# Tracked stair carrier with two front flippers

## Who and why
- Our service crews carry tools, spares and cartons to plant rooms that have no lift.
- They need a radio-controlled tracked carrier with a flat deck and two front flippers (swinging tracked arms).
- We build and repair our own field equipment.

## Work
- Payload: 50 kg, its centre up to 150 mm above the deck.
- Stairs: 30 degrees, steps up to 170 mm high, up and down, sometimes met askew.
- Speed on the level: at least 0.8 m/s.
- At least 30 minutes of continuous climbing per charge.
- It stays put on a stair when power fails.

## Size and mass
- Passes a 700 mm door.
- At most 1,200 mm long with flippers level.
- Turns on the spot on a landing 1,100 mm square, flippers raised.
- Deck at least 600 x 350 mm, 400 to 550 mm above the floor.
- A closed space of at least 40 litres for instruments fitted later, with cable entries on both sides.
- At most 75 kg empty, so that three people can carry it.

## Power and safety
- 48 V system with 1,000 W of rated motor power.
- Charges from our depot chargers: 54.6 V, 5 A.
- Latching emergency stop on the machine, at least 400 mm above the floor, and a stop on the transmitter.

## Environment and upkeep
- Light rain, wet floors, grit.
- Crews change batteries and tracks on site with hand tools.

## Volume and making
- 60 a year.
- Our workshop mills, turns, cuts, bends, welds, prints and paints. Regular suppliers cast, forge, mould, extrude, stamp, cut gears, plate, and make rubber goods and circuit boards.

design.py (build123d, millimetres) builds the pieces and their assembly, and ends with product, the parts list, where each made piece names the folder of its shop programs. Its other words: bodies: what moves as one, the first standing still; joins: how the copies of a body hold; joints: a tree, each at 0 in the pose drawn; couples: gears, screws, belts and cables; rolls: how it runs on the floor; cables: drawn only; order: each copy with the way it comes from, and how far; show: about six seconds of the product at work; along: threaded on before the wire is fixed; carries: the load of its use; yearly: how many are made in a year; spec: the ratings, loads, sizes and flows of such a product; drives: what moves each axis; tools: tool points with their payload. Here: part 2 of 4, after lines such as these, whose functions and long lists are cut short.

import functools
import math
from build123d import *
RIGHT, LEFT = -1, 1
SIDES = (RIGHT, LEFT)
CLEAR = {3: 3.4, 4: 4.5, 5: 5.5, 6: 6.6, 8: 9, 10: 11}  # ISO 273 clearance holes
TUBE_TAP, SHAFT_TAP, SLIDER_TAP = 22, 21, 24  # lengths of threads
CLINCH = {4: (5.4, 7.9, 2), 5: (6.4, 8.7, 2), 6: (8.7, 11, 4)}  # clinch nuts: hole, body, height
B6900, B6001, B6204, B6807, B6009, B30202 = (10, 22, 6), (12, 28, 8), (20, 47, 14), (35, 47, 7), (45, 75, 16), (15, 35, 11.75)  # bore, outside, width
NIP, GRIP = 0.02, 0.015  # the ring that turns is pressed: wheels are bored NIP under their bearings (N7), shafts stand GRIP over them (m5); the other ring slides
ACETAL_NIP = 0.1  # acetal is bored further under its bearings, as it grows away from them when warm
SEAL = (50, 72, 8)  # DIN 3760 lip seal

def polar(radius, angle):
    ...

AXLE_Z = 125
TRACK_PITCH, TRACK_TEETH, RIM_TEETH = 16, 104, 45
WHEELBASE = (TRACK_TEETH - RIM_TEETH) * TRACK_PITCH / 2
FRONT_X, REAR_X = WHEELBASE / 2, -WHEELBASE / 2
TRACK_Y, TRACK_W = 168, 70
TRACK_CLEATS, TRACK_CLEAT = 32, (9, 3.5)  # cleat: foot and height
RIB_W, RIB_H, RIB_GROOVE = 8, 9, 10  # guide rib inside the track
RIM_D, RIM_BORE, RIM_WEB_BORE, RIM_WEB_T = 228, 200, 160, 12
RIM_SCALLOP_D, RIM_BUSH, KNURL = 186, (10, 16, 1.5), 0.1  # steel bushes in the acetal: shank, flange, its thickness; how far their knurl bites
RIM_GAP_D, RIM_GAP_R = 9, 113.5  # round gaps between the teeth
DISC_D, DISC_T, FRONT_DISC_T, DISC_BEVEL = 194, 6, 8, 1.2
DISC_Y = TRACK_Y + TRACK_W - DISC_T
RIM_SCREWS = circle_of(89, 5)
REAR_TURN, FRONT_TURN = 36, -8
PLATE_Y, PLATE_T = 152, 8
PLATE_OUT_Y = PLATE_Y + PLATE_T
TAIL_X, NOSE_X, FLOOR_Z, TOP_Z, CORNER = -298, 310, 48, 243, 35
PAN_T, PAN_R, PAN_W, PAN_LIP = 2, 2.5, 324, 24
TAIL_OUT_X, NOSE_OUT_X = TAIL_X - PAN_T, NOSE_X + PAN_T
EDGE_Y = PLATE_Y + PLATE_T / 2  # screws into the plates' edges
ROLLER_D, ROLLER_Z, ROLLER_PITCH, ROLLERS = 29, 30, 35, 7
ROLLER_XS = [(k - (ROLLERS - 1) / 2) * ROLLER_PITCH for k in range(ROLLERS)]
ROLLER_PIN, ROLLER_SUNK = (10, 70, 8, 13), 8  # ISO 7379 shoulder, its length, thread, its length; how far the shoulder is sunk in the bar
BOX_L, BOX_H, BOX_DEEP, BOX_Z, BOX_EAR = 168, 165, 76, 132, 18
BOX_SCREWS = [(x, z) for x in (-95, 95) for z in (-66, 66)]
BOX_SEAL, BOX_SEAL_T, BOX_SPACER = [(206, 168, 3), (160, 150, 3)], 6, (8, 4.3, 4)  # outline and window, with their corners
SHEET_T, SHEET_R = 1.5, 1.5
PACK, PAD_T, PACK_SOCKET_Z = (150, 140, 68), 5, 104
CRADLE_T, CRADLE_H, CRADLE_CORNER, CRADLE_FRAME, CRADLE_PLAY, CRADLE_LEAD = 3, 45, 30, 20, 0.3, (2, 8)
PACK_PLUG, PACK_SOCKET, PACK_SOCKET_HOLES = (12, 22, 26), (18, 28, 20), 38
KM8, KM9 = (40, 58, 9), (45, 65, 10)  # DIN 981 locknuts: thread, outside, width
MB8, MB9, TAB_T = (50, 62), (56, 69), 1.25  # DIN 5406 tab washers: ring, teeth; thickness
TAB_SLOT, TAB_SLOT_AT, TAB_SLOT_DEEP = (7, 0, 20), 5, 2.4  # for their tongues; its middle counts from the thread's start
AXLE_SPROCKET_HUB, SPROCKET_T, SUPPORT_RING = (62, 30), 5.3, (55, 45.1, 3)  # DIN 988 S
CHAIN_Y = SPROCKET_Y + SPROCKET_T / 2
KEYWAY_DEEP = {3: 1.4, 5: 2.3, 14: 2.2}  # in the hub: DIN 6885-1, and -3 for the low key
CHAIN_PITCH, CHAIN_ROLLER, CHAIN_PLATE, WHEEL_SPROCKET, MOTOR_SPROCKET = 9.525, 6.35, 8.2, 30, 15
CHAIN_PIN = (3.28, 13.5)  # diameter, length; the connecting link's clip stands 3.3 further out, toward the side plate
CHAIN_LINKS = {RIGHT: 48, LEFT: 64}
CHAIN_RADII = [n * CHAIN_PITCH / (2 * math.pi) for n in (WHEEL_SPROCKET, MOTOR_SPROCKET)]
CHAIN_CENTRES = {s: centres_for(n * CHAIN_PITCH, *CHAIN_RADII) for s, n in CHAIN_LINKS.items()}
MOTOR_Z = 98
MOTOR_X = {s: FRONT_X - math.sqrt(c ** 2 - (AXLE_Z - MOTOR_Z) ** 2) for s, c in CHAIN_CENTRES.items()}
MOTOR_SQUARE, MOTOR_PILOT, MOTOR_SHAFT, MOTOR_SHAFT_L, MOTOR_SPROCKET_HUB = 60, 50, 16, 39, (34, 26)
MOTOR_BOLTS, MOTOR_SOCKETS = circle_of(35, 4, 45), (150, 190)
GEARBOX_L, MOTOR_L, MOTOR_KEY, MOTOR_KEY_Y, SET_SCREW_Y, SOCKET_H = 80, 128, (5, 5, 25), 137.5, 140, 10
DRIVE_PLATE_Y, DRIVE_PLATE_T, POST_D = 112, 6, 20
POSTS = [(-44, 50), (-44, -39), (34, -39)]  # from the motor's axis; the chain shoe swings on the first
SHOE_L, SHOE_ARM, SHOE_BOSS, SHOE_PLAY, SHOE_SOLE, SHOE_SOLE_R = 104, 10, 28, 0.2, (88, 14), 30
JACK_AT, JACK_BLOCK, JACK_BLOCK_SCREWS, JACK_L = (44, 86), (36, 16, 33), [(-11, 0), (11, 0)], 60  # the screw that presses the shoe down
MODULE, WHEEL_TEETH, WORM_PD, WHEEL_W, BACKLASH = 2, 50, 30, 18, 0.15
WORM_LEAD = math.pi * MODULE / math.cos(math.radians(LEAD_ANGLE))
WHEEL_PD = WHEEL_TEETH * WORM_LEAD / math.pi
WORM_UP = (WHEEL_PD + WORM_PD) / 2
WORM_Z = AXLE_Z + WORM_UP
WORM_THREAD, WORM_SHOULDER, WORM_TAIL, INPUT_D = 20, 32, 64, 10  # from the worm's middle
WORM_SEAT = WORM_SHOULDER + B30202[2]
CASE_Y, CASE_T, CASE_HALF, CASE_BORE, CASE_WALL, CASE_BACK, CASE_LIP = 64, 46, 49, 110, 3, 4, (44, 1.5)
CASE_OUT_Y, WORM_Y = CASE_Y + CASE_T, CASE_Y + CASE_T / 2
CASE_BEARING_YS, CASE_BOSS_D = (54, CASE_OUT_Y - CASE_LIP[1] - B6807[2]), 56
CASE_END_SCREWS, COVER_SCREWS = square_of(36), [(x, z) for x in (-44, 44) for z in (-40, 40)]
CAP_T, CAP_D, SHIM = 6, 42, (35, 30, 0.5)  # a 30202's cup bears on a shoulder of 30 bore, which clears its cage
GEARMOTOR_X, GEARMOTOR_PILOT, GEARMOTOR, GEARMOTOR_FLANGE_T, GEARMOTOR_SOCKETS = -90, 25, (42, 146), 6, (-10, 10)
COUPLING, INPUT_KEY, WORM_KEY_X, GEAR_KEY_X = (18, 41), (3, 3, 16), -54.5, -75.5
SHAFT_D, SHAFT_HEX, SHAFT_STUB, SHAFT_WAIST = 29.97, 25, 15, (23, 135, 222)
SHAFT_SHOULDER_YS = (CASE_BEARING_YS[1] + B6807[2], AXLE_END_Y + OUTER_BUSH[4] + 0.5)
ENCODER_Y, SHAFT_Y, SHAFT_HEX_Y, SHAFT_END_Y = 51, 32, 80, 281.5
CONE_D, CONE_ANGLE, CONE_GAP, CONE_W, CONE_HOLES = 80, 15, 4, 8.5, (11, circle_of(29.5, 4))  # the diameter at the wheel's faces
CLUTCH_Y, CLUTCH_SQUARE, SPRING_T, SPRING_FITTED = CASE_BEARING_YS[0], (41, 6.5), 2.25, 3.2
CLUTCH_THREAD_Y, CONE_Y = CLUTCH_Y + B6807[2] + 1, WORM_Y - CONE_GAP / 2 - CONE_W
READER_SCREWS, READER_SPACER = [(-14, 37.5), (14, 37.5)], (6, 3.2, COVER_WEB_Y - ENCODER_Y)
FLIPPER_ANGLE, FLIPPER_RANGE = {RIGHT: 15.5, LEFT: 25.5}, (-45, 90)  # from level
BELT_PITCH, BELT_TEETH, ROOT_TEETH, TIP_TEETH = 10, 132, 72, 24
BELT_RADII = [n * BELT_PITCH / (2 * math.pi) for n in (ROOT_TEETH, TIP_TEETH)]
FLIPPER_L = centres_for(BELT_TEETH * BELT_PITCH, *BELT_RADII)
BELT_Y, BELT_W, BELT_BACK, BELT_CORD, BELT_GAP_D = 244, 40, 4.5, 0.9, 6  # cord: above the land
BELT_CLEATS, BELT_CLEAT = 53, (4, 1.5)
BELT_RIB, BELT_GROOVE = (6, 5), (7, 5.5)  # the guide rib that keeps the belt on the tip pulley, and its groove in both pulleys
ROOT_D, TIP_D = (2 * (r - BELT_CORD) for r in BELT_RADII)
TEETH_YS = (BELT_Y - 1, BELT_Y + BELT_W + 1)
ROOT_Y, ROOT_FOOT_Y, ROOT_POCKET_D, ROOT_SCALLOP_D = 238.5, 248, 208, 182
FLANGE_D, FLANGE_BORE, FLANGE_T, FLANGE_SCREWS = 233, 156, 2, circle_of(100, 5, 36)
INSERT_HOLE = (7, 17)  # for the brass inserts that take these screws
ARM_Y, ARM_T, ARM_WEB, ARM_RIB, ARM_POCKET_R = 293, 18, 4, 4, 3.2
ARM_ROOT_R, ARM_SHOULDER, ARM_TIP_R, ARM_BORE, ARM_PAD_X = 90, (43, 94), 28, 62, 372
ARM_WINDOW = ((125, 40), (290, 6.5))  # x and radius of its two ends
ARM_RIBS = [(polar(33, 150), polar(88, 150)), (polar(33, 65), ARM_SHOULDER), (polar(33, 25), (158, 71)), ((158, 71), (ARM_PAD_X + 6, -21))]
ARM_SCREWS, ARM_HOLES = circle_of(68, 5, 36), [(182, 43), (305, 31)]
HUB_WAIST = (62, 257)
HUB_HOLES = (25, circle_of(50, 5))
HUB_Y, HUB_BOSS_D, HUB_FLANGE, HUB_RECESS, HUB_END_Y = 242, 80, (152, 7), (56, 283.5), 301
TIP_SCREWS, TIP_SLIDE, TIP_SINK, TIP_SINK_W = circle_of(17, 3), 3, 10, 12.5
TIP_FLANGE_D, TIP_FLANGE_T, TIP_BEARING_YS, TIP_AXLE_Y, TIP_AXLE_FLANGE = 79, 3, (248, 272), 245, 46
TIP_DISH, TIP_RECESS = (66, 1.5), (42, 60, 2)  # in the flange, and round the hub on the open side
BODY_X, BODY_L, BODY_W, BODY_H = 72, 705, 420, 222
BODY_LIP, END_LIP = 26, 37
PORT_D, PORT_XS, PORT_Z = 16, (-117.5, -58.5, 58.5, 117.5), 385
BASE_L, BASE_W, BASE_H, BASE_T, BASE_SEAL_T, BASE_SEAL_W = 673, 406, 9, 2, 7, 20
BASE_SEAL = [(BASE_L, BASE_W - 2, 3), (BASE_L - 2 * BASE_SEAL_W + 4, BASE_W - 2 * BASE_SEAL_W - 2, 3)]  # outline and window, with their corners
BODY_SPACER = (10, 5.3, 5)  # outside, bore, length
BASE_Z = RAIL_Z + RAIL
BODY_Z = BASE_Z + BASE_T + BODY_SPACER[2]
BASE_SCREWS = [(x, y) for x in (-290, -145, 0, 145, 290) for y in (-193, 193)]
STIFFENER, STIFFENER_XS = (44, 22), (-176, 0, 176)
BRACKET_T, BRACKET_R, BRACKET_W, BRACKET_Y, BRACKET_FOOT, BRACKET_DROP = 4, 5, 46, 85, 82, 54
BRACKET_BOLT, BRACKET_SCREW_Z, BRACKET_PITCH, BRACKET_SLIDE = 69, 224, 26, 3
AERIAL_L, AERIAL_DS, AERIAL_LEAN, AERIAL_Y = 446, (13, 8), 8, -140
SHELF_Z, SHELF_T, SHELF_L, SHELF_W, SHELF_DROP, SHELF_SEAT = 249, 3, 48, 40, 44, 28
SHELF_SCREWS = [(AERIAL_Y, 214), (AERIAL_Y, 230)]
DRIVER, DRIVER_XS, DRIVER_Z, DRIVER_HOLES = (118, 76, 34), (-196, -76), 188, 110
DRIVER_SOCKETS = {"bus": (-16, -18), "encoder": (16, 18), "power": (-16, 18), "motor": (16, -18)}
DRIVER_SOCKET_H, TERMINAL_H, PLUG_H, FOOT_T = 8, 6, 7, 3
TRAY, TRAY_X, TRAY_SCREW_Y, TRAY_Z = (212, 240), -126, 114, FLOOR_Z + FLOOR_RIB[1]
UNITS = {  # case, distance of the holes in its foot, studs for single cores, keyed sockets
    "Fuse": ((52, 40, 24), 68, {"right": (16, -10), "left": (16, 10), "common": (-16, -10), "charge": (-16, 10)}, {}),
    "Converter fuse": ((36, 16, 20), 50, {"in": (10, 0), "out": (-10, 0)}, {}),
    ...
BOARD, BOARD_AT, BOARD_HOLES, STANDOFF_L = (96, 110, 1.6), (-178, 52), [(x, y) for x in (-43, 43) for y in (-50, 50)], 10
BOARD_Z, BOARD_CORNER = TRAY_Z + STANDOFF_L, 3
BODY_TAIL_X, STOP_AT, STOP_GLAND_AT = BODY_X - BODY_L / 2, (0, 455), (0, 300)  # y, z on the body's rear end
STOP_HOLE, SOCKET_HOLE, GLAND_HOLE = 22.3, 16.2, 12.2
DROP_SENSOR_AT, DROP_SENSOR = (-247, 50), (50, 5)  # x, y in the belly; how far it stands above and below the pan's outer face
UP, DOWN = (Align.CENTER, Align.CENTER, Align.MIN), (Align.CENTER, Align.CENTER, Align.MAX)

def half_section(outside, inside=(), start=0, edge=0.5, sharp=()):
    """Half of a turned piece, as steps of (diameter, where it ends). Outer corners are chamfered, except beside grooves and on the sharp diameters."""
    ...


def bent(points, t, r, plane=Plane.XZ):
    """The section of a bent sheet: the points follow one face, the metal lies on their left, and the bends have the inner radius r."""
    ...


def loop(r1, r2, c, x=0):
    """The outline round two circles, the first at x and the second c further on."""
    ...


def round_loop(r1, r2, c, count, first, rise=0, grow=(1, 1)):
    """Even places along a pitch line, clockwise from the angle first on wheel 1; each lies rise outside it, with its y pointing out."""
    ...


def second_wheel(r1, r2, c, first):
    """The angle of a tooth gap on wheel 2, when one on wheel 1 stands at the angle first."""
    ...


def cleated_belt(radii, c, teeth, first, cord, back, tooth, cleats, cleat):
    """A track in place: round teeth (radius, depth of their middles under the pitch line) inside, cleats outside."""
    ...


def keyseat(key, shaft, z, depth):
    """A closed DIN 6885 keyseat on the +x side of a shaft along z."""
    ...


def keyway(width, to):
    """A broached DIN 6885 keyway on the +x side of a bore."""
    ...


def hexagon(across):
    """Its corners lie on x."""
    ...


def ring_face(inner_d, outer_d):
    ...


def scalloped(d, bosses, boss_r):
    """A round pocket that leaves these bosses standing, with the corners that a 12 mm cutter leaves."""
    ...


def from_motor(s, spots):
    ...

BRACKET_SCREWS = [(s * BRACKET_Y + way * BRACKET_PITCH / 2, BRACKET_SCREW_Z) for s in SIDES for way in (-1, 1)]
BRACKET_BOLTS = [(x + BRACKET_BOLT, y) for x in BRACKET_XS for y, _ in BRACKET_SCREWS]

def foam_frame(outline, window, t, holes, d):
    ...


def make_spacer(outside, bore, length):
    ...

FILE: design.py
def cap_outline():
    """A disc with four lobes for its screws."""
    with BuildSketch(mode=Mode.PRIVATE) as outline:
        Circle(CAP_D / 2)
        for x, y in CASE_END_SCREWS[:2]:
            SlotCenterPoint((0, 0), (x, y), 9)
        fillet(outline.vertices().filter_by(lambda v: abs(math.hypot(v.X, v.Y) - CAP_D / 2) < 0.01 and abs(v.Y) > 1), 6.5)
    return outline.face()


def bearing_cap(t, spigot):
    """The flange lies under z = 0, and the spigot bears on a taper bearing's cup."""
    outline = cap_outline()
    with BuildPart() as cap:
        extrude(outline, t, dir=(0, 0, -1))
        Cylinder(B30202[1] / 2 - 0.02, spigot, align=UP)
        with Locations((0, 0, spigot)):
            Hole(SHIM[1] / 2, spigot + t - 3)
        with Locations(*CASE_END_SCREWS):
            Hole(CLEAR[4] / 2)
    return cap.part


CAP_SPIGOT, ADAPTOR_SPIGOT, ADAPTOR_L = CASE_HALF - WORM_SEAT - SHIM[2], CASE_HALF - WORM_SEAT, -GEARMOTOR_X - CASE_HALF


def make_worm_cap():
    """The shim on its spigot is chosen to set the taper bearings' play"""
    return bearing_cap(CAP_T, CAP_SPIGOT)


def make_motor_adaptor():
    """Closes the coupling in, and centres the gearmotor on the worm"""
    cap = bearing_cap(ADAPTOR_L, ADAPTOR_SPIGOT)
    with BuildPart() as adaptor:
        add(cap)
        Hole(GEARMOTOR_PILOT / 2)
    return adaptor.part


WORM_DEPTH, WORM_FLANK = 2.25 * MODULE, math.tan(math.radians(20))
WORM_ROOT_W = WORM_LEAD / 2 - 2.5 * MODULE * WORM_FLANK


def make_worm():
    """Single start, right-handed, hardened and ground; z = 0 is its driven end"""
    journal, seat = WORM_SHOULDER + 11, B30202[0] + GRIP
    root, top = WORM_PD / 2 + MODULE - WORM_DEPTH, WORM_PD / 2 + MODULE + 0.5
    half = WORM_ROOT_W / 2 + (top - root) * WORM_FLANK
    section = Plane.XZ * Face(Wire.make_polygon([(root, -WORM_ROOT_W / 2), (top, -half), (top, half), (root, WORM_ROOT_W / 2)]))
    turn = Solid.sweep(section, Edge.make_helix(WORM_LEAD, WORM_LEAD, WORM_PD / 2), is_frenet=True)
    outside = [(INPUT_D - 0.02, -journal), (seat, -WORM_SHOULDER), (21, -WORM_THREAD), (WORM_PD + 2 * MODULE, WORM_THREAD), (21, WORM_SHOULDER), (seat, journal)]
    with BuildPart() as worm:
        revolve(Rot(0, 0, 90) * half_section(outside, start=-WORM_TAIL), Axis.Z)
        for k in range(-4, 4):
            with Locations((0, 0, WORM_TAIL + k * WORM_LEAD)):
                add(turn, mode=Mode.SUBTRACT)
        extrude(keyseat(INPUT_KEY, INPUT_D, WORM_TAIL + WORM_KEY_X, 1.8), 3, mode=Mode.SUBTRACT)
    return worm.part


def wheel_gap(z):
    """The tooth gap on +x that the worm's thread generates, at z beside the wheel's middle plane."""
    def flank(way, depth):
        r, pitch = math.hypot(depth, z), WHEEL_PD / 2
        along = way * ((WORM_LEAD / 2 + BACKLASH) / 2 - (r - WORM_PD / 2) * WORM_FLANK) + WORM_LEAD * math.atan2(z, depth) / math.tau
        slope = -way * WORM_FLANK * depth / r - WORM_LEAD * z / (math.tau * r ** 2)
        contact = (WORM_PD / 2 - depth) / slope
        return math.hypot(WORM_UP - depth, contact), math.degrees(math.atan2(contact, WORM_UP - depth) + (along - contact) / pitch)

    root, top = math.sqrt((WORM_PD / 2 + 1.25 * MODULE) ** 2 - z ** 2), WORM_PD / 2 - 1.7 * MODULE
    sides = [[(WORM_UP - root, flank(way, root)[1]), flank(way, (root + top) / 2), flank(way, top)] for way in (-1, 1)]
    one, two = ([(*polar(*point), z) for point in side] for side in sides)
    return Wire([Edge.make_three_point_arc(*one), Edge.make_line(one[-1], two[-1]), Edge.make_three_point_arc(*two[::-1]), Edge.make_line(two[0], one[0])])


def cone_r(z):
    """The radius of the clutch's faces at z beside the wheel's middle plane."""
    return CONE_D / 2 - (WHEEL_W / 2 - z) * math.tan(math.radians(CONE_ANGLE))


def make_worm_wheel():
    """A throated rim, hobbed to its worm, with a cone bored in each side. z = 0 is its middle plane, and one tooth stands on +x"""
    half, outside = WHEEL_W / 2, WHEEL_PD / 2 + 1.5 * MODULE
    gap = Solid.make_loft([wheel_gap((half + 0.5) * k / 2) for k in range(-2, 3)])
    with BuildPart() as wheel:
        with BuildSketch(Plane.XZ):
            Polygon((cone_r(half), -half), (outside, -half), (outside, half), (cone_r(half), half), (cone_r(1), 1), (cone_r(1), -1), align=None)
            with Locations((WORM_UP, 0)):
                Circle(WORM_PD / 2 - MODULE, mode=Mode.SUBTRACT)
        revolve(axis=Axis.Z)
        with PolarLocations(0, WHEEL_TEETH, 180 / WHEEL_TEETH):
            add(gap, mode=Mode.SUBTRACT)
    return wheel.part


def make_coupling():
    with BuildPart() as sleeve:
        revolve(half_section([COUPLING], [(INPUT_D, COUPLING[1])]), Axis.Z)
        extrude(keyway(INPUT_KEY[0], INPUT_D / 2 + KEYWAY_DEEP[INPUT_KEY[0]]), COUPLING[1], mode=Mode.SUBTRACT)
    return sleeve.part


SHAFT_HEXES = [(SHAFT_HEX_Y, SHAFT_SHOULDER_YS[0]), (SHAFT_SHOULDER_YS[1], SHAFT_END_Y)]
SHAFT_FLATS, SHAFT_CORNERS = SHAFT_HEX - 0.03, 28.4


def shaft_blank():
    (first, inner), (outer, end) = SHAFT_HEXES
    outside = [(SHAFT_STUB - 0.02, ENCODER_Y), (SHAFT_FLATS - 0.05, CLUTCH_Y - 1.3), (23.9, CLUTCH_Y), (SHAFT_FLATS - 0.05, first), (SHAFT_CORNERS, inner), (SHAFT_D, SHAFT_WAIST[1]), SHAFT_WAIST[::2], (SHAFT_D, outer), (SHAFT_CORNERS, end)]
    with BuildPart() as blank:
        revolve(half_section(outside, start=SHAFT_Y, edge=0.3), Axis.Z)  # groove: DIN 471 25 x 1.2
        with Locations((0, 0, end - SHAFT_Y)):
            Hole(4, SHAFT_TAP)  # M8
    return blank.part


def make_flipper_shaft():
    blank = shaft_blank()
    with BuildPart() as shaft:
        add(blank)
        for start, end in SHAFT_HEXES:
            with BuildSketch(Plane.XY.offset(start - SHAFT_Y)):
                Circle(SHAFT_D)
                add(hexagon(SHAFT_FLATS), mode=Mode.SUBTRACT)
            extrude(amount=end - start, mode=Mode.SUBTRACT)
    return shaft.part


CLUTCH_SQUARE_YS = (CONE_Y + 0.5, WORM_Y + CONE_GAP / 2)


def clutch_square(grow=0):
    return RectangleRounded(CLUTCH_SQUARE[0] + grow, CLUTCH_SQUARE[0] + grow, CLUTCH_SQUARE[1] + grow / 2).face()


def clutch_hub_blank():
    (start, cone), seat = CLUTCH_SQUARE_YS, B6807[0] + GRIP
    outside = [(seat, CLUTCH_Y + B6807[2]), (38, CLUTCH_THREAD_Y), (KM8[0], start - 2.5), (37.7, start), (54, cone + CONE_W), (38, CASE_BEARING_YS[1]), (seat, SHAFT_SHOULDER_YS[0])]
    with BuildPart() as blank:
        revolve(half_section(outside, start=CLUTCH_Y, sharp=[54]), Axis.Z)
        with Locations((0, 0, cone - CLUTCH_Y)):
            Cone(cone_r(CONE_GAP / 2), cone_r(CONE_GAP / 2 + CONE_W), CONE_W, align=UP)
        Hole(SHAFT_HEX / 2 - 0.1)
    return blank.part


def make_clutch_hub():
    """The locknut and disc spring squeeze the worm wheel between this cone and the loose one, which the square turns. The cones run in the gear's grease:
    2 x 0.1 x 6400 N x 39 mm / sin 15 gives 190 N m"""
    (start, cone), blank, square = CLUTCH_SQUARE_YS, clutch_hub_blank(), clutch_square()
    with BuildPart() as hub:
        add(blank)
        with BuildSketch(Plane.XY.offset(start - CLUTCH_Y)):
            Circle(CONE_D / 2)
            add(square, mode=Mode.SUBTRACT)
        extrude(amount=cone - start, mode=Mode.SUBTRACT)
        extrude(hexagon(SHAFT_HEX), SHAFT_SHOULDER_YS[0] - CLUTCH_Y, mode=Mode.SUBTRACT)
        extrude(Rot(0, 0, 180) * keyseat(TAB_SLOT, KM8[0], CLUTCH_THREAD_Y - CLUTCH_Y + TAB_SLOT_AT, TAB_SLOT_DEEP), 5, mode=Mode.SUBTRACT)
        with Locations(*CONE_HOLES[1]):
            Hole(CONE_HOLES[0] / 2)
    return hub.part


def cone_blank():
    with BuildPart() as blank:
        Cone(cone_r(CONE_GAP / 2 + CONE_W), cone_r(CONE_GAP / 2), CONE_W, align=UP)
        Hole(CLUTCH_SQUARE[0] / 2 - 0.5)
    return blank.part


def make_clutch_cone():
    blank, square = cone_blank(), clutch_square(0.08)
    with BuildPart() as cone:
        add(blank)
        extrude(square, CONE_W, mode=Mode.SUBTRACT)
        with Locations(*CONE_HOLES[1]):
            Hole(CONE_HOLES[0] / 2)
    return cone.part


# Flippers

BELT_MIDDLE_Y = BELT_Y + BELT_W / 2


def belt_groove(d, z):
    """For the guide rib, in a pulley of this diameter; its middle plane is at z."""
    return Pos(0, 0, z) * ring_face(d - 2 * BELT_GROOVE[1], 2 * d)


def make_root_pulley():
    end, foot = TEETH_YS[1] - ROOT_Y, ROOT_FOOT_Y - ROOT_Y
    with BuildPart() as pulley:
        revolve(half_section([(FLANGE_D, TEETH_YS[0]), (ROOT_D, TEETH_YS[1])], [(DISC_D + 0.2, DISC_Y + FRONT_DISC_T), (RIM_WEB_BORE, TEETH_YS[1])], ROOT_Y, 0.3, [FLANGE_D, ROOT_D, RIM_WEB_BORE]), Axis.Z)
        extrude(belt_groove(ROOT_D, BELT_MIDDLE_Y - ROOT_Y), BELT_GROOVE[0] / 2, both=True, mode=Mode.SUBTRACT)
        extrude(Pos(0, 0, foot) * scalloped(ROOT_POCKET_D, FLANGE_SCREWS, 8), end, mode=Mode.SUBTRACT)
        extrude(scalloped(ROOT_SCALLOP_D, RIM_SCREWS, RIM_BUSH[0]), foot, mode=Mode.SUBTRACT)
        with Locations((0, 0, end)):
            with PolarLocations(ROOT_D / 2, ROOT_TEETH):
                Hole(BELT_GAP_D / 2, TEETH_YS[1] - TEETH_YS[0])
            with Locations(*FLANGE_SCREWS):
                Hole(INSERT_HOLE[0] / 2, INSERT_HOLE[1])
        with Locations(*RIM_SCREWS):
            Hole(RIM_BUSH[0] / 2)
    return pulley.part


def make_root_flange():
    with BuildPart() as flange:
        Cylinder(FLANGE_D / 2, FLANGE_T, align=UP)
        Hole(FLANGE_BORE / 2)
        with Locations(*FLANGE_SCREWS):
            Hole(CLEAR[6] / 2)
    return flange.part


HUB_SEAL_Y = HUB_Y + 0.5


def flipper_hub_blank():
    outside = [(HUB_BOSS_D, HUB_WAIST[1]), (HUB_WAIST[0], ARM_Y - HUB_FLANGE[1]), (HUB_FLANGE[0], ARM_Y), (ARM_BORE - 0.6, ARM_Y + 2), (ARM_BORE - 0.05, HUB_END_Y)]
    inside = [(SEAL[1], HUB_SEAL_Y + SEAL[2]), (66, SHAFT_SHOULDER_YS[1]), (SHAFT_HEX - 0.2, HUB_RECESS[1] - 1.5), (30, HUB_RECESS[1]), (HUB_RECESS[0], HUB_END_Y)]
    with BuildPart() as hub:
        revolve(half_section(outside, inside, HUB_Y), Axis.Z)
    return hub.part


def make_flipper_hub():
    blank = flipper_hub_blank()
    with BuildPart() as hub:
        add(blank)
        extrude(hexagon(SHAFT_HEX), HUB_END_Y - HUB_Y, mode=Mode.SUBTRACT)
        with Locations((0, 0, ARM_Y - HUB_Y)):
            for d, spots in ((6, ARM_SCREWS), HUB_HOLES):  # M6
                with Locations(*spots):
                    Hole(d / 2, HUB_FLANGE[1])
    return hub.part


def arm_outline():
    """A round root, two shoulders, and straight flanks to the round tip."""
    x, y = ARM_SHOULDER
    root = polar(ARM_ROOT_R, math.degrees(math.atan2(y, x) + math.acos(ARM_ROOT_R / math.hypot(x, y))))
    u, v = polar(ARM_TIP_R, math.degrees(math.atan2(y, x - FLIPPER_L) - math.acos(ARM_TIP_R / math.hypot(x - FLIPPER_L, y))))
    with BuildSketch(mode=Mode.PRIVATE) as outline:
        with BuildLine():
            ThreePointArc(root, (-ARM_ROOT_R, 0), (root[0], -root[1]))
            FilletPolyline((root[0], -root[1]), (x, -y), (FLIPPER_L + u, -v), radius=20)
            ThreePointArc((FLIPPER_L + u, -v), (FLIPPER_L + ARM_TIP_R, 0), (FLIPPER_L + u, v))
            FilletPolyline((FLIPPER_L + u, v), (x, y), root, radius=20)
        make_face()
    return outline.face()


def arm_window(grow=0):
    (x1, r1), (x2, r2) = ARM_WINDOW
    return loop(r1 + grow, r2 + grow, x2 - x1, x1)


def arm_pockets():
    """What lies between rim, hub ring, window rim, ribs and the pad at the tip, with the corners that a cutter leaves."""
    r = ARM_POCKET_R
    with BuildSketch(mode=Mode.PRIVATE) as cores:
        add(Face(arm_outline().outer_wire().offset_2d(-ARM_RIB - r)))
        add(arm_window(ARM_RIB - 1 + r), mode=Mode.SUBTRACT)
        Circle(ARM_BORE / 2 + ARM_RIB + 1 + r, mode=Mode.SUBTRACT)
        with Locations((ARM_PAD_X - r, 0)):
            Rectangle(FLIPPER_L, ARM_ROOT_R, align=(Align.MIN, Align.CENTER), mode=Mode.SUBTRACT)
        for (x1, y1), (x2, y2) in ARM_RIBS:
            for way in (-1, 1):
                SlotCenterPoint(((x1 + x2) / 2, way * (y1 + y2) / 2), (x2, way * y2), ARM_RIB + 2 * r, mode=Mode.SUBTRACT)
    return [Face(core.outer_wire().offset_2d(r)) for core in cores.faces() if core.area > 4]


def make_flipper_arm():
    pockets = [Pos(0, 0, ARM_WEB) * pocket for pocket in arm_pockets()]
    with BuildPart() as arm:
        extrude(arm_outline(), ARM_T, dir=(0, 0, 1))
        extrude(arm_window(), ARM_T, dir=(0, 0, 1), mode=Mode.SUBTRACT)
        extrude(Sketch(pockets), ARM_T, dir=(0, 0, 1), mode=Mode.SUBTRACT)
        for d, spots in ((ARM_BORE, [(0, 0)]), (CLEAR[6], ARM_SCREWS), (6, [(x, way * y) for x, y in ARM_HOLES for way in (-1, 1)])):
            with Locations(*spots):
                Hole(d / 2)
        for width, depth in ((CLEAR[6], ARM_T), (TIP_SINK_W, TIP_SINK)):  # short slots take up the belt's slack
            with BuildSketch(Plane.XY.offset(ARM_T)):
                with Locations(*[(FLIPPER_L + x, y) for x, y in TIP_SCREWS]):
                    SlotCenterToCenter(TIP_SLIDE, width)
            extrude(amount=-depth, mode=Mode.SUBTRACT)
    return arm.part


def make_tip_axle():
    """Turned from bar that is sold hardened and tempered: it takes the pull of a belt that lies on a stair's edge"""
    first, second = TIP_BEARING_YS
    with BuildPart() as axle:
        revolve(half_section([(B6001[0], first - 1.1), (11.5, first), (B6001[0], second + B6001[2]), (16, TEETH_YS[1]), (TIP_AXLE_FLANGE, ARM_Y)], start=TIP_AXLE_Y), Axis.Z)  # groove: DIN 471 12 x 1
        with Locations(*TIP_SCREWS):
            Hole(3)  # M6
    return axle.part


def make_tip_spacer():
    return make_spacer(16, B6001[0] + 0.2, TIP_BEARING_YS[1] - TIP_BEARING_YS[0] - B6001[2])


def make_tip_pulley():
    first, second = TIP_BEARING_YS
    end = TEETH_YS[1] + TIP_FLANGE_T
    inside = [(B6001[1] - ACETAL_NIP, first - 1.3), (29.4, first), (B6001[1] - ACETAL_NIP, second + B6001[2]), (24, TEETH_YS[1] - 1), (TIP_AXLE_FLANGE + 2, end - TIP_DISH[1]), (TIP_DISH[0], end)]  # groove: DIN 472 28 x 1.2
    with BuildPart() as pulley:
        revolve(half_section([(TIP_D, TEETH_YS[1]), (TIP_FLANGE_D, end)], inside, TEETH_YS[0], 0.3, [TIP_D, TIP_FLANGE_D]), Axis.Z)
        extrude(belt_groove(TIP_D, BELT_MIDDLE_Y - TEETH_YS[0]), BELT_GROOVE[0] / 2, both=True, mode=Mode.SUBTRACT)
        extrude(ring_face(*TIP_RECESS[:2]), TIP_RECESS[2], mode=Mode.SUBTRACT)
        with PolarLocations(TIP_D / 2, TIP_TEETH):
            Cylinder(BELT_GAP_D / 2, TEETH_YS[1] - TEETH_YS[0], align=UP, mode=Mode.SUBTRACT)
    return pulley.part


# Cargo body: z = 0 is its lower edge

def make_body_shell():
    """Deck, both sides and their lips."""
    y, lip = BODY_W / 2, BODY_W / 2 - BODY_LIP
    with BuildPart() as shell:
        extrude(bent([(lip, 0), (y, 0), (y, BODY_H), (-y, BODY_H), (-y, 0), (-lip, 0)], SHEET_T, SHEET_R, Plane.YZ), BODY_L / 2, both=True)
        with Locations(*[Plane.XZ * Pos(x, PORT_Z - BODY_Z) for x in PORT_XS]):
            Hole(PORT_D / 2)
        with Locations(*BASE_SCREWS):
            Cylinder(CLINCH[5][0] / 2, SHEET_T, align=UP, mode=Mode.SUBTRACT)
    return shell.part


def make_body_end():
    """Welded into the shell, flush with its end at x = 0."""
    inner_w, knee = BODY_W - 2 * SHEET_T, SHEET_T + SHEET_R + 1
    with BuildPart() as end:
        extrude(bent([(0, BODY_H - SHEET_T), (0, 0), (END_LIP, 0)], SHEET_T, SHEET_R), BODY_W / 2 - BODY_LIP - 0.5, both=True)
        with BuildSketch(Plane.YZ) as panel:
            with Locations((0, knee)):
                Rectangle(inner_w, BODY_H - SHEET_T - knee, align=(Align.CENTER, Align.MIN))
            fillet(panel.vertices().group_by(Axis.Y)[-1], SHEET_R + 0.5)
        extrude(amount=SHEET_T)
    return end.part


def make_body_rear_end():
    """With the holes for the stop button and its lead"""
    plain = make_body_end()
    with BuildPart() as end:
        add(plain)
        for d, (y, z) in ((STOP_HOLE, STOP_AT), (GLAND_HOLE, STOP_GLAND_AT)):
            with Locations(Plane.YZ * Pos(y, z - BODY_Z)):
                Hole(d / 2)
    return end.part


def make_deck_stiffener():
    """A channel welded across under the deck"""
    x, h = STIFFENER[0] / 2, STIFFENER[1]
    with BuildPart() as channel:
        extrude(bent([(x, -h), (x, 0), (-x, 0), (-x, -h)], SHEET_T, SHEET_R), BODY_W / 2 - SHEET_T - SHEET_R - 0.5, both=True)
    return channel.part


def make_body_base():
    y = BASE_W / 2
    with BuildPart() as base:
        extrude(bent([(y, BASE_T - BASE_H), (y, BASE_T), (-y, BASE_T), (-y, BASE_T - BASE_H)], BASE_T, BASE_T, Plane.YZ), BASE_L / 2, both=True)
        for d, spots in ((CLEAR[5], BASE_SCREWS), (CLINCH[6][0], [(x - BODY_X, y) for x, y in BRACKET_BOLTS])):
            with Locations(*spots):
                Hole(d / 2)
    return base.part


def make_body_seal():
    """Closed-cell foam; the spacers in its holes carry the shell and set its squeeze."""
    return foam_frame(*BASE_SEAL, BASE_SEAL_T, BASE_SCREWS, BODY_SPACER[0])


def make_body_bracket():
    """Its foot lies under the base, its leg on an end wall of the hull; slots let the base settle on the rails"""
    with BuildPart() as bracket:
        extrude(bent([(BRACKET_FOOT, 0), (0, 0), (0, -BRACKET_DROP)], BRACKET_T, BRACKET_R), BRACKET_W / 2, both=True)
        with Locations(*[(BRACKET_BOLT, way * BRACKET_PITCH / 2) for way in (-1, 1)]):
            Hole(CLEAR[6] / 2)
        with BuildSketch(Plane.YZ):
            with Locations(*[(way * BRACKET_PITCH / 2, BRACKET_SCREW_Z - BASE_Z) for way in (-1, 1)]):
                SlotCenterToCenter(BRACKET_SLIDE, CLEAR[6], rotation=90)
        extrude(amount=BRACKET_T, mode=Mode.SUBTRACT)
    return bracket.part


SHELF_SEAT_AT = Pos(-SHELF_T, 0, 0) * Rot(0, AERIAL_LEAN, 0) * Pos(-SHELF_SEAT, 0, 0)  # on the shelf's upper face


def make_aerial_bracket():
    x, z = polar(SHELF_L, 180 - AERIAL_LEAN)
    heel = SHELF_T * math.tan(math.radians(AERIAL_LEAN))
    with BuildPart() as bracket:
        extrude(bent([(0, -SHELF_DROP), (0, -heel), (x - SHELF_T, z)], SHELF_T, SHELF_T), SHELF_W / 2, both=True)
        with Locations(SHELF_SEAT_AT):
            Hole(6.1)
        with Locations(*[Plane.YZ * Pos(0, z - SHELF_Z) for _, z in SHELF_SCREWS]):
            Hole(CLEAR[4] / 2)
    return bracket.part


def make_control_board():
    with BuildPart() as board:
        with BuildSketch():
            RectangleRounded(BOARD[0], BOARD[1], BOARD_CORNER)
            with Locations(*BOARD_HOLES):
                Circle(1.6, mode=Mode.SUBTRACT)
        extrude(amount=BOARD[2])
    return board.part


# Standard parts

HEADS = {  # across, height, key
    "ISO4762": {3: (5.5, 3, 2.5), 4: (7, 4, 3), 5: (8.5, 5, 4), 6: (10, 6, 5)},
    "ISO7380": {4: (7.6, 2.2, 2.5), 5: (9.5, 2.75, 3), 6: (10.5, 3.3, 4), 8: (14, 4.4, 5), 10: (17.5, 5.5, 6)},
    "ISO10642": {4: (8.96, 2.48, 2.5), 5: (11.2, 3.1, 3), 6: (13.44, 3.72, 4), 8: (17.92, 4.96, 5)},
    "ISO4026": {4: (4, 0, 2), 5: (5, 0, 2.5), 8: (8, 0, 4)},
    "ISO4017": {8: (13, 5.3, 0)},
    "ISO7045": {3: (5.6, 2.4, 2)}}
NUTS = {"ISO10511": {4: (7, 5)}, "ISO4035": {8: (13, 4), 12: (18, 6)}}  # across flats, height
WASHERS = {6: (12, 6.4, 1.6), 8: (16, 8.4, 1.6)}
THICK_WASHER = (17, 6.4, 3)  # DIN 7349 M6


def make_screw(standard, d, length):
    across, height, key = HEADS[standard][d]
    r, tip = across / 2, [(0, -length), (0.4 * d, -length), (d / 2, 0.1 * d - length)]
    top = 0 if standard in ("ISO10642", "ISO4026") else height
    with BuildPart() as screw:
        with BuildSketch(Plane.XZ):
            with BuildLine():
                if standard in ("ISO7380", "ISO7045"):
                    Polyline((0.55 * r, top), (0, top), *tip, (d / 2, 0), (r, 0), (r, 0.15 * top))
                    RadiusArc((r, 0.15 * top), (0.55 * r, top), -1.2 * r)
                else:
                    head = {"ISO10642": [(d / 2, -height), (r, 0)], "ISO4762": [(d / 2, 0), (r, 0), (r, 0.9 * top), (0.9 * r, top)]}.get(standard, [(d / 2, top)])
                    Polyline(*tip, *head, (0, top), close=True)
            make_face()
        revolve(axis=Axis.Z)
        with BuildSketch(Plane.XY.offset(top)):
            RegularPolygon((key or across) / 2, 6, major_radius=False)
        extrude(amount=-0.55 * (height or d) if key else -height, mode=Mode.SUBTRACT if key else Mode.ADD)
    return screw.part


def make_nut(d, across, height):
    with BuildPart() as nut:
        with BuildSketch():
            RegularPolygon(across / 2, 6, major_radius=False)
            Circle(d / 2, mode=Mode.SUBTRACT)
        extrude(amount=height)
    return nut.part


def make_ring(outside, bore, length):
    with BuildPart() as ring:
        Cylinder(outside / 2, length, align=UP)
        Hole(bore / 2)
    return ring.part


def make_turned(outside, inside=(), start=0, edge=0.5):
    with BuildPart() as part:
        revolve(Pos(0, 0, start) * half_section(outside, inside, start, edge), Axis.Z)
    return part.part


def make_fastener(name):
    """A screw, nut, washer, insert or clinch part by its name, such as ISO4762 M5x16."""
    standard, size = name.split()
    d, length = ([float(v) for v in size.lstrip("M").split("x")] + [0])[:2]
    if standard in HEADS:
        return make_screw(standard, d, length)
    if standard in NUTS:
        return make_nut(d, *NUTS[standard][d])
    if standard == "CLINCH":
        return make_turned([(CLINCH[d][0], 0), CLINCH[d][1:]], [(d, CLINCH[d][2])], -0.9, 0.01)
    if standard == "ISO7089":
        return make_ring(*WASHERS[d])
    if standard == "INSERT":
        return make_turned([(d + 1, 0)], [(d, 0)], -length, 0.01)
    return make_ring(4.2, d, length) if standard == "STANDOFF" else make_turned([(d, length)], edge=0.1 * d)


def make_bearing_ring(size, outer):
    """The outer ring is drawn with the balls and the seals, which lie sunk."""
    bore, outside, width = size
    split, lip = bore + 0.32 * (outside - bore), bore + 0.75 * (outside - bore)
    if outer:
        return make_turned([(outside, width)], [(lip, 0.2), (split + 0.6, width - 0.2), (lip, width)], edge=0.3)
    return make_turned([(split, width)], [(bore, width)], edge=0.3)


def make_bush(size):
    bore, outside, length, flange, t = size
    return make_turned([(outside, 0), (flange, t)], [(bore, t)], t - length, 0.3)


def make_taper_ring(outer):
    """30202: the cup, or the cone with its rollers. The cup's back is at z = 0."""
    bore, outside, width = B30202
    cup = [(14.2, 0), (outside / 2 - 0.5, 0), (outside / 2, 0.5), (outside / 2, 10), (16.5, 10)]
    cone = [(bore / 2, 0.75), (14.2, 0.75), (16.3, 9.8), (11.5, 10.8), (11.5, width), (bore / 2 + 0.5, width), (bore / 2, width - 0.5)]
    with BuildPart() as ring:
        with BuildSketch(Plane.XZ):
            Polygon(*(cup if outer else cone), align=None)
        revolve(axis=Axis.Z)
    return ring.part


def make_circlip(groove, t, width, lug, inside):
    """DIN 472 in a bore, which thins toward its two lugs, or DIN 471 on a shaft, drawn equally wide all round."""
    r, way = groove / 2, -1 if inside else 1
    eye = r + way * lug / 2
    with BuildPart() as clip:
        with BuildSketch():
            Circle(r + (0 if inside else 0.8 * width))
            with Locations((0, -0.2 * width if inside else 0)):
                Circle(r - (0.8 * width if inside else 0), mode=Mode.SUBTRACT)
            turn = math.degrees(1.1 * lug / eye)
            with Locations(*[polar(eye + way * 0.05, s * turn - 90) for s in SIDES]):
                Circle(lug / 2)
                Circle(lug / 5, mode=Mode.SUBTRACT)
            Polygon((0, 0), *[polar(2 * r, s * 0.7 * turn - 90) for s in SIDES], align=None, mode=Mode.SUBTRACT)
        extrude(amount=t)
    return clip.part


def make_key(size, form="A"):
    """DIN 6885 A with round ends or B with square ones, lying along x on z = 0."""
    with BuildPart() as key:
        with BuildSketch():
            (SlotOverall if form == "A" else Rectangle)(size[2], size[0])
        extrude(amount=size[1])
        chamfer(key.edges().filter_by(Plane.XY), 0.2)
    return key.part


def make_locknut(size):
    thread, outside, width = size
    with BuildPart() as nut:
        revolve(half_section([(outside, width - 1.5), (outside - 8, width)], [(thread, width)]), Axis.Z)
        with PolarLocations(outside / 2, 4):
            Box(5, 6, width, align=UP, mode=Mode.SUBTRACT)
    return nut.part


def make_tab_washer(nut, size):
    """DIN 5406: the tongue on -x lies in the shaft's slot, and the tab on +x is bent into a slot of the nut under it."""
    (bore, outside, _), (ring, teeth) = nut, size
    with BuildPart() as washer:
        with BuildSketch():
            Circle(ring / 2)
            Circle(bore / 2 + 0.1, mode=Mode.SUBTRACT)
            with PolarLocations(ring / 2 - 1, 12, 360 / 13, 360 * 12 / 13):
                Rectangle((teeth - ring) / 2 + 1, 5, align=(Align.MIN, Align.CENTER))
            with Locations((-bore / 2, 0)):
                Rectangle(2 * TAB_SLOT_DEEP - 0.2, 6)
            with Locations((ring / 2 - 1, 0)):
                Rectangle((outside - ring) / 2, 5, align=(Align.MIN, Align.CENTER))
        extrude(amount=TAB_T)
        with Locations((outside / 2 - 1, 0)):
            Box(TAB_T, 5, 5, align=(Align.MAX, Align.CENTER, Align.MAX))
    return washer.part

def make_lip_seal():
    """The air side is at z = 0."""
    r, outside, w = SEAL[0] / 2, SEAL[1] / 2, SEAL[2]
    with BuildPart() as seal:
        with BuildSketch(Plane.XZ):
            Polygon((r + 1.8, 0), (outside - 0.8, 0), (outside, 0.8), (outside, w - 0.8), (outside - 0.8, w), (outside - 3, w), (outside - 3, 2.2), (r + 2.4, 2.2),
                    (r + 2.9, w - 1), (r + 1.8, w - 0.4), (r, w - 2.2), (r + 1.6, 1.6), (r, 0.8), (r, 0.3), align=None)
        revolve(axis=Axis.Z)
    return seal.part


def make_disc_spring():
    """DIN 2093 C 80 x 41 x 2.25 as fitted; free, it is 5.2 high. So far pressed, 0.3 of wear costs it a twentieth of its force."""
    with BuildPart() as disc:
        with BuildSketch(Plane.XZ):
            Polygon((40, 0), (40, SPRING_T), (21.5, SPRING_FITTED), (20.5, SPRING_FITTED), (20.5, SPRING_FITTED - SPRING_T), (39, 0), align=None)
        revolve(axis=Axis.Z)
    return disc.part


def make_eye_bolt():
    """M6 x 13; the ring lies in x and z"""
    with BuildPart() as bolt:
        add(make_turned([(6, 0), (20, 3)], start=-13))
        with Locations((0, 0, 3)):
            Cone(9.5, 2, 3, align=UP)
        with Locations(Plane.XZ * Pos(0, 18)):
            Torus(14, 4)
    return bolt.part


def make_shoulder_screw():
    shoulder, length, thread, thread_l = ROLLER_PIN
    with BuildPart() as screw:
        add(make_turned([(thread, 0), (shoulder - 0.02, length), (16, length + 7)], start=-thread_l, edge=0.3))
        with BuildSketch(Plane.XY.offset(length + 7)):
            RegularPolygon(2.5, 6, major_radius=False)
        extrude(amount=-4.2, mode=Mode.SUBTRACT)
    return screw.part


# Bought drive parts

def pitch_radius(teeth):
    return CHAIN_PITCH / 2 / math.sin(math.pi / teeth)


def make_sprocket(teeth, bore, hub, key, set_screw=0):
    """ISO 606: the teeth lie about z = 0 with a gap on +x, and the hub (diameter, whole length) stands on them."""
    r, seat = pitch_radius(teeth), 0.505 * CHAIN_ROLLER
    with BuildPart() as sprocket:
        with BuildSketch(Plane.XY.offset(-SPROCKET_T / 2)):
            Circle(r + 2)
            with PolarLocations(r, teeth):
                Circle(seat, mode=Mode.SUBTRACT)
                Polygon((-1.6, -2.7), (3, -5.4), (3, 5.4), (-1.6, 2.7), align=None, mode=Mode.SUBTRACT)
        extrude(amount=SPROCKET_T)
        Cylinder(hub[0] / 2, hub[1] - SPROCKET_T / 2, align=UP)
        Hole(bore / 2)
        extrude(keyway(key[0], bore / 2 + KEYWAY_DEEP[key[0]]), hub[1], both=True, mode=Mode.SUBTRACT)
        if set_screw:
            with Locations(Plane.YZ * Pos(0, SET_SCREW_Y - CHAIN_Y)):
                Cylinder(set_screw / 2, hub[0], align=UP, mode=Mode.SUBTRACT)
    return sprocket.part


CHAIN_TURN = {s: 180 + math.degrees(math.asin((AXLE_Z - MOTOR_Z) / c)) for s, c in CHAIN_CENTRES.items()}  # from the axle toward the motor


def shoe_angle(s):
    """How far the shoe stands above level when its sole touches the chain's upper run."""
    run = CHAIN_TURN[s] - 180 + math.degrees(math.asin((CHAIN_RADII[0] - CHAIN_RADII[1]) / CHAIN_CENTRES[s]))
    pivot = Vector(POSTS[0]).dot(Vector(polar(1, run + 90)))
    rise = pitch_radius(MOTOR_SPROCKET) + CHAIN_PLATE / 2 + SHOE_SOLE_R - pivot
    return run + math.degrees(math.asin(rise / math.hypot(*SHOE_SOLE)) - math.atan2(SHOE_SOLE[1], SHOE_SOLE[0]))


def jack_tip(s):
    """The height over the motor's axis at which the rim of the screw's tip meets the shoe's back."""
    angle = math.radians(shoe_angle(s))
    return POSTS[0][1] + SHOE_ARM / 2 / math.cos(angle) + (JACK_AT[0] + 3.4 - POSTS[0][0]) * math.tan(angle)


def make_chain(side):
    grow = [pitch_radius(n) / r for n, r in zip((WHEEL_SPROCKET, MOTOR_SPROCKET), CHAIN_RADII)]
    pins = [p.position for p in round_loop(*CHAIN_RADII, CHAIN_CENTRES[side], CHAIN_LINKS[side], FRONT_TURN - CHAIN_TURN[side], grow=grow)]
    links = list(zip(pins, pins[1:] + pins[:1]))
    with BuildPart() as chain:
        for plates, inner, outer in ((links[::2], 2.86, 4.3), (links[1::2], 4.3, 5.4)):
            for start in (inner, -outer):
                with BuildSketch(Plane.XY.offset(start)):
                    for p, q in plates:
                        SlotCenterPoint((p + q) / 2, q, CHAIN_PLATE)
                extrude(amount=outer - inner)
        with Locations(*pins):
            Cylinder(CHAIN_ROLLER / 2, 6)
            Cylinder(CHAIN_PIN[0] / 2, CHAIN_PIN[1])
    return chain.part


def make_track():
    """Corded rubber: teeth and guide rib inside, cleats outside."""
    r, land = RIM_TEETH * TRACK_PITCH / (2 * math.pi), RIM_D / 2
    with BuildPart() as track:
        extrude(cleated_belt((r, r), WHEELBASE, TRACK_TEETH, REAR_TURN, r - land, AXLE_Z - TRACK_CLEAT[1] - land, (RIM_GAP_D / 2 - 0.3, r - RIM_GAP_R - 0.2), TRACK_CLEATS, TRACK_CLEAT), TRACK_W)
        with BuildSketch(Plane.XY.offset((TRACK_W - RIB_W) / 2)):
            add(loop(land + 1, land + 1, WHEELBASE))
            add(loop(land - RIB_H, land - RIB_H, WHEELBASE), mode=Mode.SUBTRACT)
        extrude(amount=RIB_W)
    return track.part


BELT_FIRST = FRONT_TURN - FLIPPER_ANGLE[RIGHT]


def make_flipper_belt():
    root, tip = ROOT_D / 2, TIP_D / 2
    with BuildPart() as belt:
        extrude(cleated_belt(BELT_RADII, FLIPPER_L, BELT_TEETH, BELT_FIRST, BELT_CORD, BELT_BACK, (BELT_GAP_D / 2 - 0.3, BELT_CORD), BELT_CLEATS, BELT_CLEAT), BELT_W)
        with BuildSketch(Plane.XY.offset((BELT_W - BELT_RIB[0]) / 2)):
            add(loop(root + 1, tip + 1, FLIPPER_L))
            add(loop(root - BELT_RIB[1], tip - BELT_RIB[1], FLIPPER_L), mode=Mode.SUBTRACT)
        extrude(amount=BELT_RIB[0])
    return belt.part


def make_track_gearbox():
    """Its face is z = 0, and the shaft stands on +z"""
    with BuildPart() as box:
        Cylinder(MOTOR_SQUARE / 2 - 1, GEARBOX_L, align=DOWN)
        for z in (0, 18 - GEARBOX_L):
            with BuildSketch(Plane.XY.offset(z)):
                RectangleRounded(MOTOR_SQUARE, MOTOR_SQUARE, 4)
            extrude(amount=-18)
        Cylinder(MOTOR_PILOT / 2, 5, align=UP)
        with Locations(*MOTOR_BOLTS):
            Cylinder(2.5, 12, align=DOWN, mode=Mode.SUBTRACT)
        with Locations((0, 0, 5)):
            Hole(10.05, 35)
    return box.part


def make_track_motor():
    """Stator housing, brake and encoder cap, with a power and a signal socket on +y"""
    with BuildPart() as motor:
        with BuildSketch(Plane.XY.offset(-GEARBOX_L)) as frame:
            Rectangle(MOTOR_SQUARE, MOTOR_SQUARE)
            chamfer(frame.vertices(), 8)
        extrude(amount=24 - MOTOR_L)
        with Locations((0, 0, -GEARBOX_L)):
            Cylinder(MOTOR_SQUARE / 2 - 2, MOTOR_L, align=DOWN)
        with Locations(*[(0, 0, -z) for z in MOTOR_SOCKETS]):
            Box(16, MOTOR_SQUARE / 2 + SOCKET_H, 18, align=(Align.CENTER, Align.MIN, Align.CENTER))
    return motor.part


def make_output_shaft(d, journal, collar, length, key, key_z, depth):
    with BuildPart() as shaft:
        add(make_turned([(journal, collar), (d - 0.02, length)], start=-29.9))
        extrude(keyseat(key, d, key_z, depth), 5, mode=Mode.SUBTRACT)
    return shaft.part


def make_flipper_gearmotor():
    """Flange, planetary gearbox, motor, brake and encoder in a row"""
    d, length = GEARMOTOR
    with BuildPart() as motor:
        add(make_turned([(d - 2, 24 - length), (d, 78 - length), (d - 2, 80 - length), (d, 0), (GEARMOTOR_PILOT - 0.04, 2)], start=-length))
        with BuildSketch():
            RectangleRounded(CASE_T, CASE_T, 4)
            with Locations(*CASE_END_SCREWS):
                Circle(CLEAR[4] / 2, mode=Mode.SUBTRACT)
        extrude(amount=-GEARMOTOR_FLANGE_T)
        with Locations(*[(x, 0, -length) for x in GEARMOTOR_SOCKETS]):
            Cylinder(6, TERMINAL_H, align=DOWN)
        with Locations((0, 0, 2)):
            Hole(7.05, 32)
    return motor.part


def make_encoder_ring():
    with BuildPart() as ring:
        add(make_turned([(40, 10), (27, ENCODER_Y - SHAFT_Y - 1)], [(SHAFT_STUB, ENCODER_Y - SHAFT_Y - 1)], edge=0.3))
        with Locations(Plane.YZ * Pos(0, 14)):
            Cylinder(2, 20, align=UP, mode=Mode.SUBTRACT)
    return ring.part


READER, READER_FACE = (35, 25, 10), 20.6


def make_encoder_reader():
    with BuildPart() as reader:
        with Locations((0, READER_FACE)):
            Box(*READER, align=(Align.CENTER, Align.MIN, Align.MIN))
        with Locations(*READER_SCREWS):
            Hole(CLEAR[3] / 2)
    return reader.part


# Bought electrics

PACK_LEAD_Y = 142


def pack_plug(grow=0):
    """Two cut corners key it."""
    with BuildSketch(mode=Mode.PRIVATE) as plug:
        Rectangle(PACK_PLUG[0] + grow, PACK_PLUG[1] + grow)
        chamfer(plug.vertices().group_by(Axis.Y)[-1], 3.5)
        fillet(plug.vertices().group_by(Axis.Y)[0], 2)
    return plug.sketch


def make_pack_socket():
    """On the side plate's inner face, so that a pack is changed from outside"""
    with BuildPart() as socket:
        Box(PACK_SOCKET[0], PACK_SOCKET_HOLES + 10, FOOT_T, align=UP)
        Box(*PACK_SOCKET, align=UP)
        extrude(pack_plug(0.1), PACK_PLUG[2] - CRADLE_T - PLATE_T, mode=Mode.SUBTRACT)
        with GridLocations(0, PACK_SOCKET_HOLES, 1, 2):
            Hole(CLEAR[4] / 2)
    return socket.part


def make_pack():
    """Its plug, chamfered at the tip, passes through the side plate"""
    with BuildPart() as pack:
        Box(*PACK, align=UP)
        fillet(pack.edges().filter_by(Axis.Z), 5)
        extrude(Pos(0, PACK_SOCKET_Z - BOX_Z) * pack_plug(), -PACK_PLUG[2])
        chamfer(pack.faces().sort_by(Axis.Z)[0].edges(), 1.5)
    return pack.part


def make_driver():
    """A base plate that passes its heat to the side plate, a case, and four keyed sockets"""
    with BuildPart() as driver:
        Box(DRIVER[0], DRIVER[1], FOOT_T, align=UP)
        Box(DRIVER_HOLES - 10, DRIVER[1], DRIVER[2], align=UP)
        with Locations(*[(x, y, DRIVER[2]) for x, y in DRIVER_SOCKETS.values()]):
            Box(24, 12, DRIVER_SOCKET_H, align=UP)
        with GridLocations(DRIVER_HOLES, 0, 2, 1):
            Hole(CLEAR[4] / 2)
    return driver.part


def make_unit(name):
    """A case on a two-hole foot, with its terminals on top"""
    size, holes, studs, sockets = UNITS[name]
    with BuildPart() as unit:
        with BuildSketch():
            RectangleRounded(holes + 12, size[1], 5)
            with GridLocations(holes, 0, 2, 1):
                Circle(CLEAR[4] / 2, mode=Mode.SUBTRACT)
        extrude(amount=FOOT_T)
        with BuildSketch():
            RectangleRounded(size[0], size[1], 4)
        extrude(amount=size[2])
        with BuildSketch(Plane.XY.offset(size[2])):
            for at in studs.values():
                with Locations(at):
                    Circle(5)
            for at in sockets.values():
                with Locations(at):
                    Rectangle(10, 14)
        extrude(amount=TERMINAL_H)
    return unit.part


# Parts in the rear walls of hull and body: z = 0 is the wall's outer face
STOP_DEEP, ISOLATOR_DEEP, ISOLATOR_POLES, CHARGE_DEEP, GLAND_L = 47, 40, (-10, 10), 14, (8, 22)
STOP_SOCKET_DEEP, STOP_PLUG_AXIS, STOP_PLUG_L = 12, 24, 26


def make_stop_body():
    return make_turned([(22, 0), (29.5, 11)], [(12.2, 11)], -18)


def make_stop_head():
    with BuildPart() as head:
        with Locations((0, 0, 20)):
            Cylinder(20, 19, align=UP)
            fillet(head.edges().sort_by(Axis.Z)[-1], 9)
            Cylinder(6, 32, align=DOWN)
    return head.part


def make_stop_contacts():
    with BuildPart() as block:
        with Locations((0, 0, -12)):
            Box(30, 38, STOP_DEEP - 12, align=DOWN)
            Hole(11, 6)
    return block.part


def make_isolator():
    with BuildPart() as switch:
        add(make_turned([(40, -PAN_T), (22, 14)], start=TERMINAL_H - ISOLATOR_DEEP))
        with Locations(*[(x, 0, -ISOLATOR_DEEP) for x in ISOLATOR_POLES]):
            Cylinder(5, TERMINAL_H, align=UP)
        with Locations((0, 0, 14)):
            Hole(6.05, 20)
            Box(3.4, 17, 16, align=DOWN, mode=Mode.SUBTRACT)  # the key's pin passes only when the switch is off
        with Locations((0, 0, -2)):
            Cylinder(8.5, 3.4, mode=Mode.SUBTRACT)
    return switch.part


def make_isolator_key():
    with BuildPart() as key:
        add(make_turned([(12, 20)], start=-5.9))
        with Locations(Plane.YZ * Pos(0, -2)):
            Cylinder(1.5, 16)
        with Locations((0, 0, 16)):
            Box(36, 6, 16, align=UP)
        fillet(key.edges().filter_by(Axis.Y).group_by(Axis.Z)[-1], 5)
    return key.part


def make_charge_socket():
    with BuildPart() as socket:
        add(make_turned([(16, 0), (19, 2), (16, 8)], start=-CHARGE_DEEP, edge=0.3))
        with Locations((0, 0, 8)):
            Hole(6.4, 3)
        with Locations((-3, 0, 8), (3, 0, 8)):  # sunk contacts, since they are live
            Hole(1.2, 12)
    return socket.part


def make_stop_socket():
    return make_turned([(16, 0), (19, 3), (12, 13)], [(0, 4), (9, 13)], -STOP_SOCKET_DEEP, 0.3)


def make_stop_plug():
    """Angled: its lead leaves along +x."""
    with BuildPart() as plug:
        add(make_turned([(15, 16), (13, STOP_PLUG_AXIS + 6.5)], [(12, 13), (0, STOP_PLUG_AXIS + 6.5)], 5))
        with Locations(Plane.YZ * Pos(0, STOP_PLUG_AXIS)):
            Cylinder(5, STOP_PLUG_L, align=UP)
    return plug.part


def make_gland(lead):
    with BuildPart() as gland:
        add(make_turned([(12, 5.5), (16.7, GLAND_L[1])], [(lead + 0.2, GLAND_L[1])], -GLAND_L[0], edge=1))
        add(make_nut(12, 15, 3.5))
    return gland.part


def make_drop_sensor():
    """Looks down through the belly; z = 0 is the pan's outer face, and its lower nut is drawn on it"""
    with BuildPart() as sensor:
        add(make_turned([(12, DROP_SENSOR[1])], start=-DROP_SENSOR[0]))
        add(make_nut(12, 17, 4))
    return sensor.part


AERIAL_STUD = 14


def make_aerial():
    with BuildPart() as aerial:
        Cone(AERIAL_DS[0] / 2, AERIAL_DS[1] / 2, AERIAL_L, align=UP)
        fillet(aerial.edges().sort_by(Axis.Z)[-1], 3)
        add(make_turned([(12, 0), (18, 8)], start=-AERIAL_STUD))
    return aerial.part


def make_grommet():
    """A blind grommet; z = 0 is the sheet's outer face."""
    with BuildPart() as grommet:
        add(make_turned([(PORT_D + 3, -SHEET_T), (PORT_D, 0), (PORT_D + 5, 1.5)], start=-SHEET_T - 1.5, edge=0.4))
        with Locations((0, 0, 1.5)):
            Hole(PORT_D / 2 - 1.5, 3.5)
    return grommet.part


def make_carton(size):
    """z = 0 is its underside and y = 0 its near face; the top flaps meet along its middle."""
    with BuildPart() as carton:
        Box(*size, align=(Align.CENTER, Align.MIN, Align.MIN))
        fillet(carton.edges(), 2)
        with Locations((0, 0, size[2])):
            Box(2, size[1], 3, align=(Align.CENTER, Align.MIN, Align.CENTER), mode=Mode.SUBTRACT)
    return carton.part


# Where the copies stand. Lists run through the right side first, then the left.

FLIP, MIDDLE = Rot(180, 0, 0), [(0, 0)]


def across(s, x, y, z=AXLE_Z, turn=0):
    """On side s with z pointing outward; the turn raises x."""
    return Pos(x, s * y, z) * Rot(-90 * s, 0, 0) * Rot(0, 0, -s * turn)


def upright(s, x, y, z):
    """On side s with z pointing outward and y up."""
    return Pos(x, s * y, z) * Rot(0, 0, 90 + 90 * s) * Rot(90, 0, 0)


def plates(y, t, x=0, z=0, turns=None):
    """Flat pieces that lie the same way round on both sides."""
    return [Pos(x[s] if isinstance(x, dict) else x, s * y + (t if s == LEFT else 0), z) * Rot(90, 0, 0) * Rot(0, 0, turns[s] if turns else 0) for s in SIDES]


def on_walls(y, spots, then=Location()):
    return [across(s, x, y, z) * then for s in SIDES for x, z in spots]


def by_motors(y, spots, then=Location()):
    return [across(s, x, y, z) * then for s in SIDES for x, z in from_motor(s, spots)]


def by_side(*lists):
    """Merges lists so that the right side still comes first."""
    return [place for k in (0, 1) for places in lists for place in places[k * len(places) // 2:(k + 1) * len(places) // 2]]


def on_axis(x, turns, z=AXLE_Z):
    """Gives the places on an axis across the robot, at a distance y from the middle plane."""
    def places(y, spots=MIDDLE, then=Location()):
        return [across(s, x[s] if isinstance(x, dict) else x, y, z, turns[s]) * Pos(*spot) * then for s in SIDES for spot in spots]
    return places


def on_worm(x, spots=MIDDLE, then=Location()):
    return [Pos(FRONT_X + x, s * WORM_Y, WORM_Z) * Rot(0, 90, 0) * Pos(*spot) * then for s in SIDES for spot in spots]


def on_end(x, way, spots):
    """On an end wall, at (y, z), with z pointing forward (1) or back (-1)."""
    return [Pos(x, y, z) * Rot(0, 90 * way, 0) for y, z in spots]


def level(z, spots, then=Location()):
    return [Pos(x, y, z) * then for x, y in spots]


def both(value):
    return dict.fromkeys(SIDES, value)


def on_edges(xs):
    return [(x, s * EDGE_Y) for s in SIDES for x in xs]


def in_wall(at, depth=0, x=TAIL_OUT_X):
    """In a rear wall, or that far behind its outer face and turned round."""
    return on_end(x + depth, 1 if depth else -1, [at])


MOTOR_TURN = {s: CHAIN_TURN[s] + second_wheel(*CHAIN_RADII, CHAIN_CENTRES[s], FRONT_TURN - CHAIN_TURN[s]) for s in SIDES}
rear, front, fixed = on_axis(REAR_X, both(REAR_TURN)), on_axis(FRONT_X, both(FRONT_TURN)), on_axis(FRONT_X, both(0))
flipper, motor, motor_case = on_axis(FRONT_X, FLIPPER_ANGLE), on_axis(MOTOR_X, MOTOR_TURN, MOTOR_Z), on_axis(MOTOR_X, both(0), MOTOR_Z)
TIP, RADIAL = [(FLIPPER_L, 0)], Rot(0, 90, 0)
TIP_SEAT_Y, TIP_FIXINGS = ARM_Y + ARM_T - TIP_SINK, [(FLIPPER_L + x, y) for x, y in TIP_SCREWS]
PAN_Z, WEB_Y, PLATE_FACE_Y, BOX_Y, TRAY_TOP = FLOOR_Z - PAN_T, ARM_Y + ARM_WEB, DRIVE_PLATE_Y + DRIVE_PLATE_T, PLATE_OUT_Y + BOX_SPACER[2], TRAY_Z + SHEET_T
ROLLER_AXES, BOX_FIXINGS = [(x, ROLLER_Z) for x in ROLLER_XS], [(x, BOX_Z + z) for x, z in BOX_SCREWS]
JACKS = {s: (MOTOR_X[s] + JACK_AT[0], s * CHAIN_Y) for s in SIDES}
EYES, PLAIN_SCREWS = ([(y, z) for y, z in BRACKET_SCREWS if (abs(y) < BRACKET_Y) == inner] for inner in (True, False))
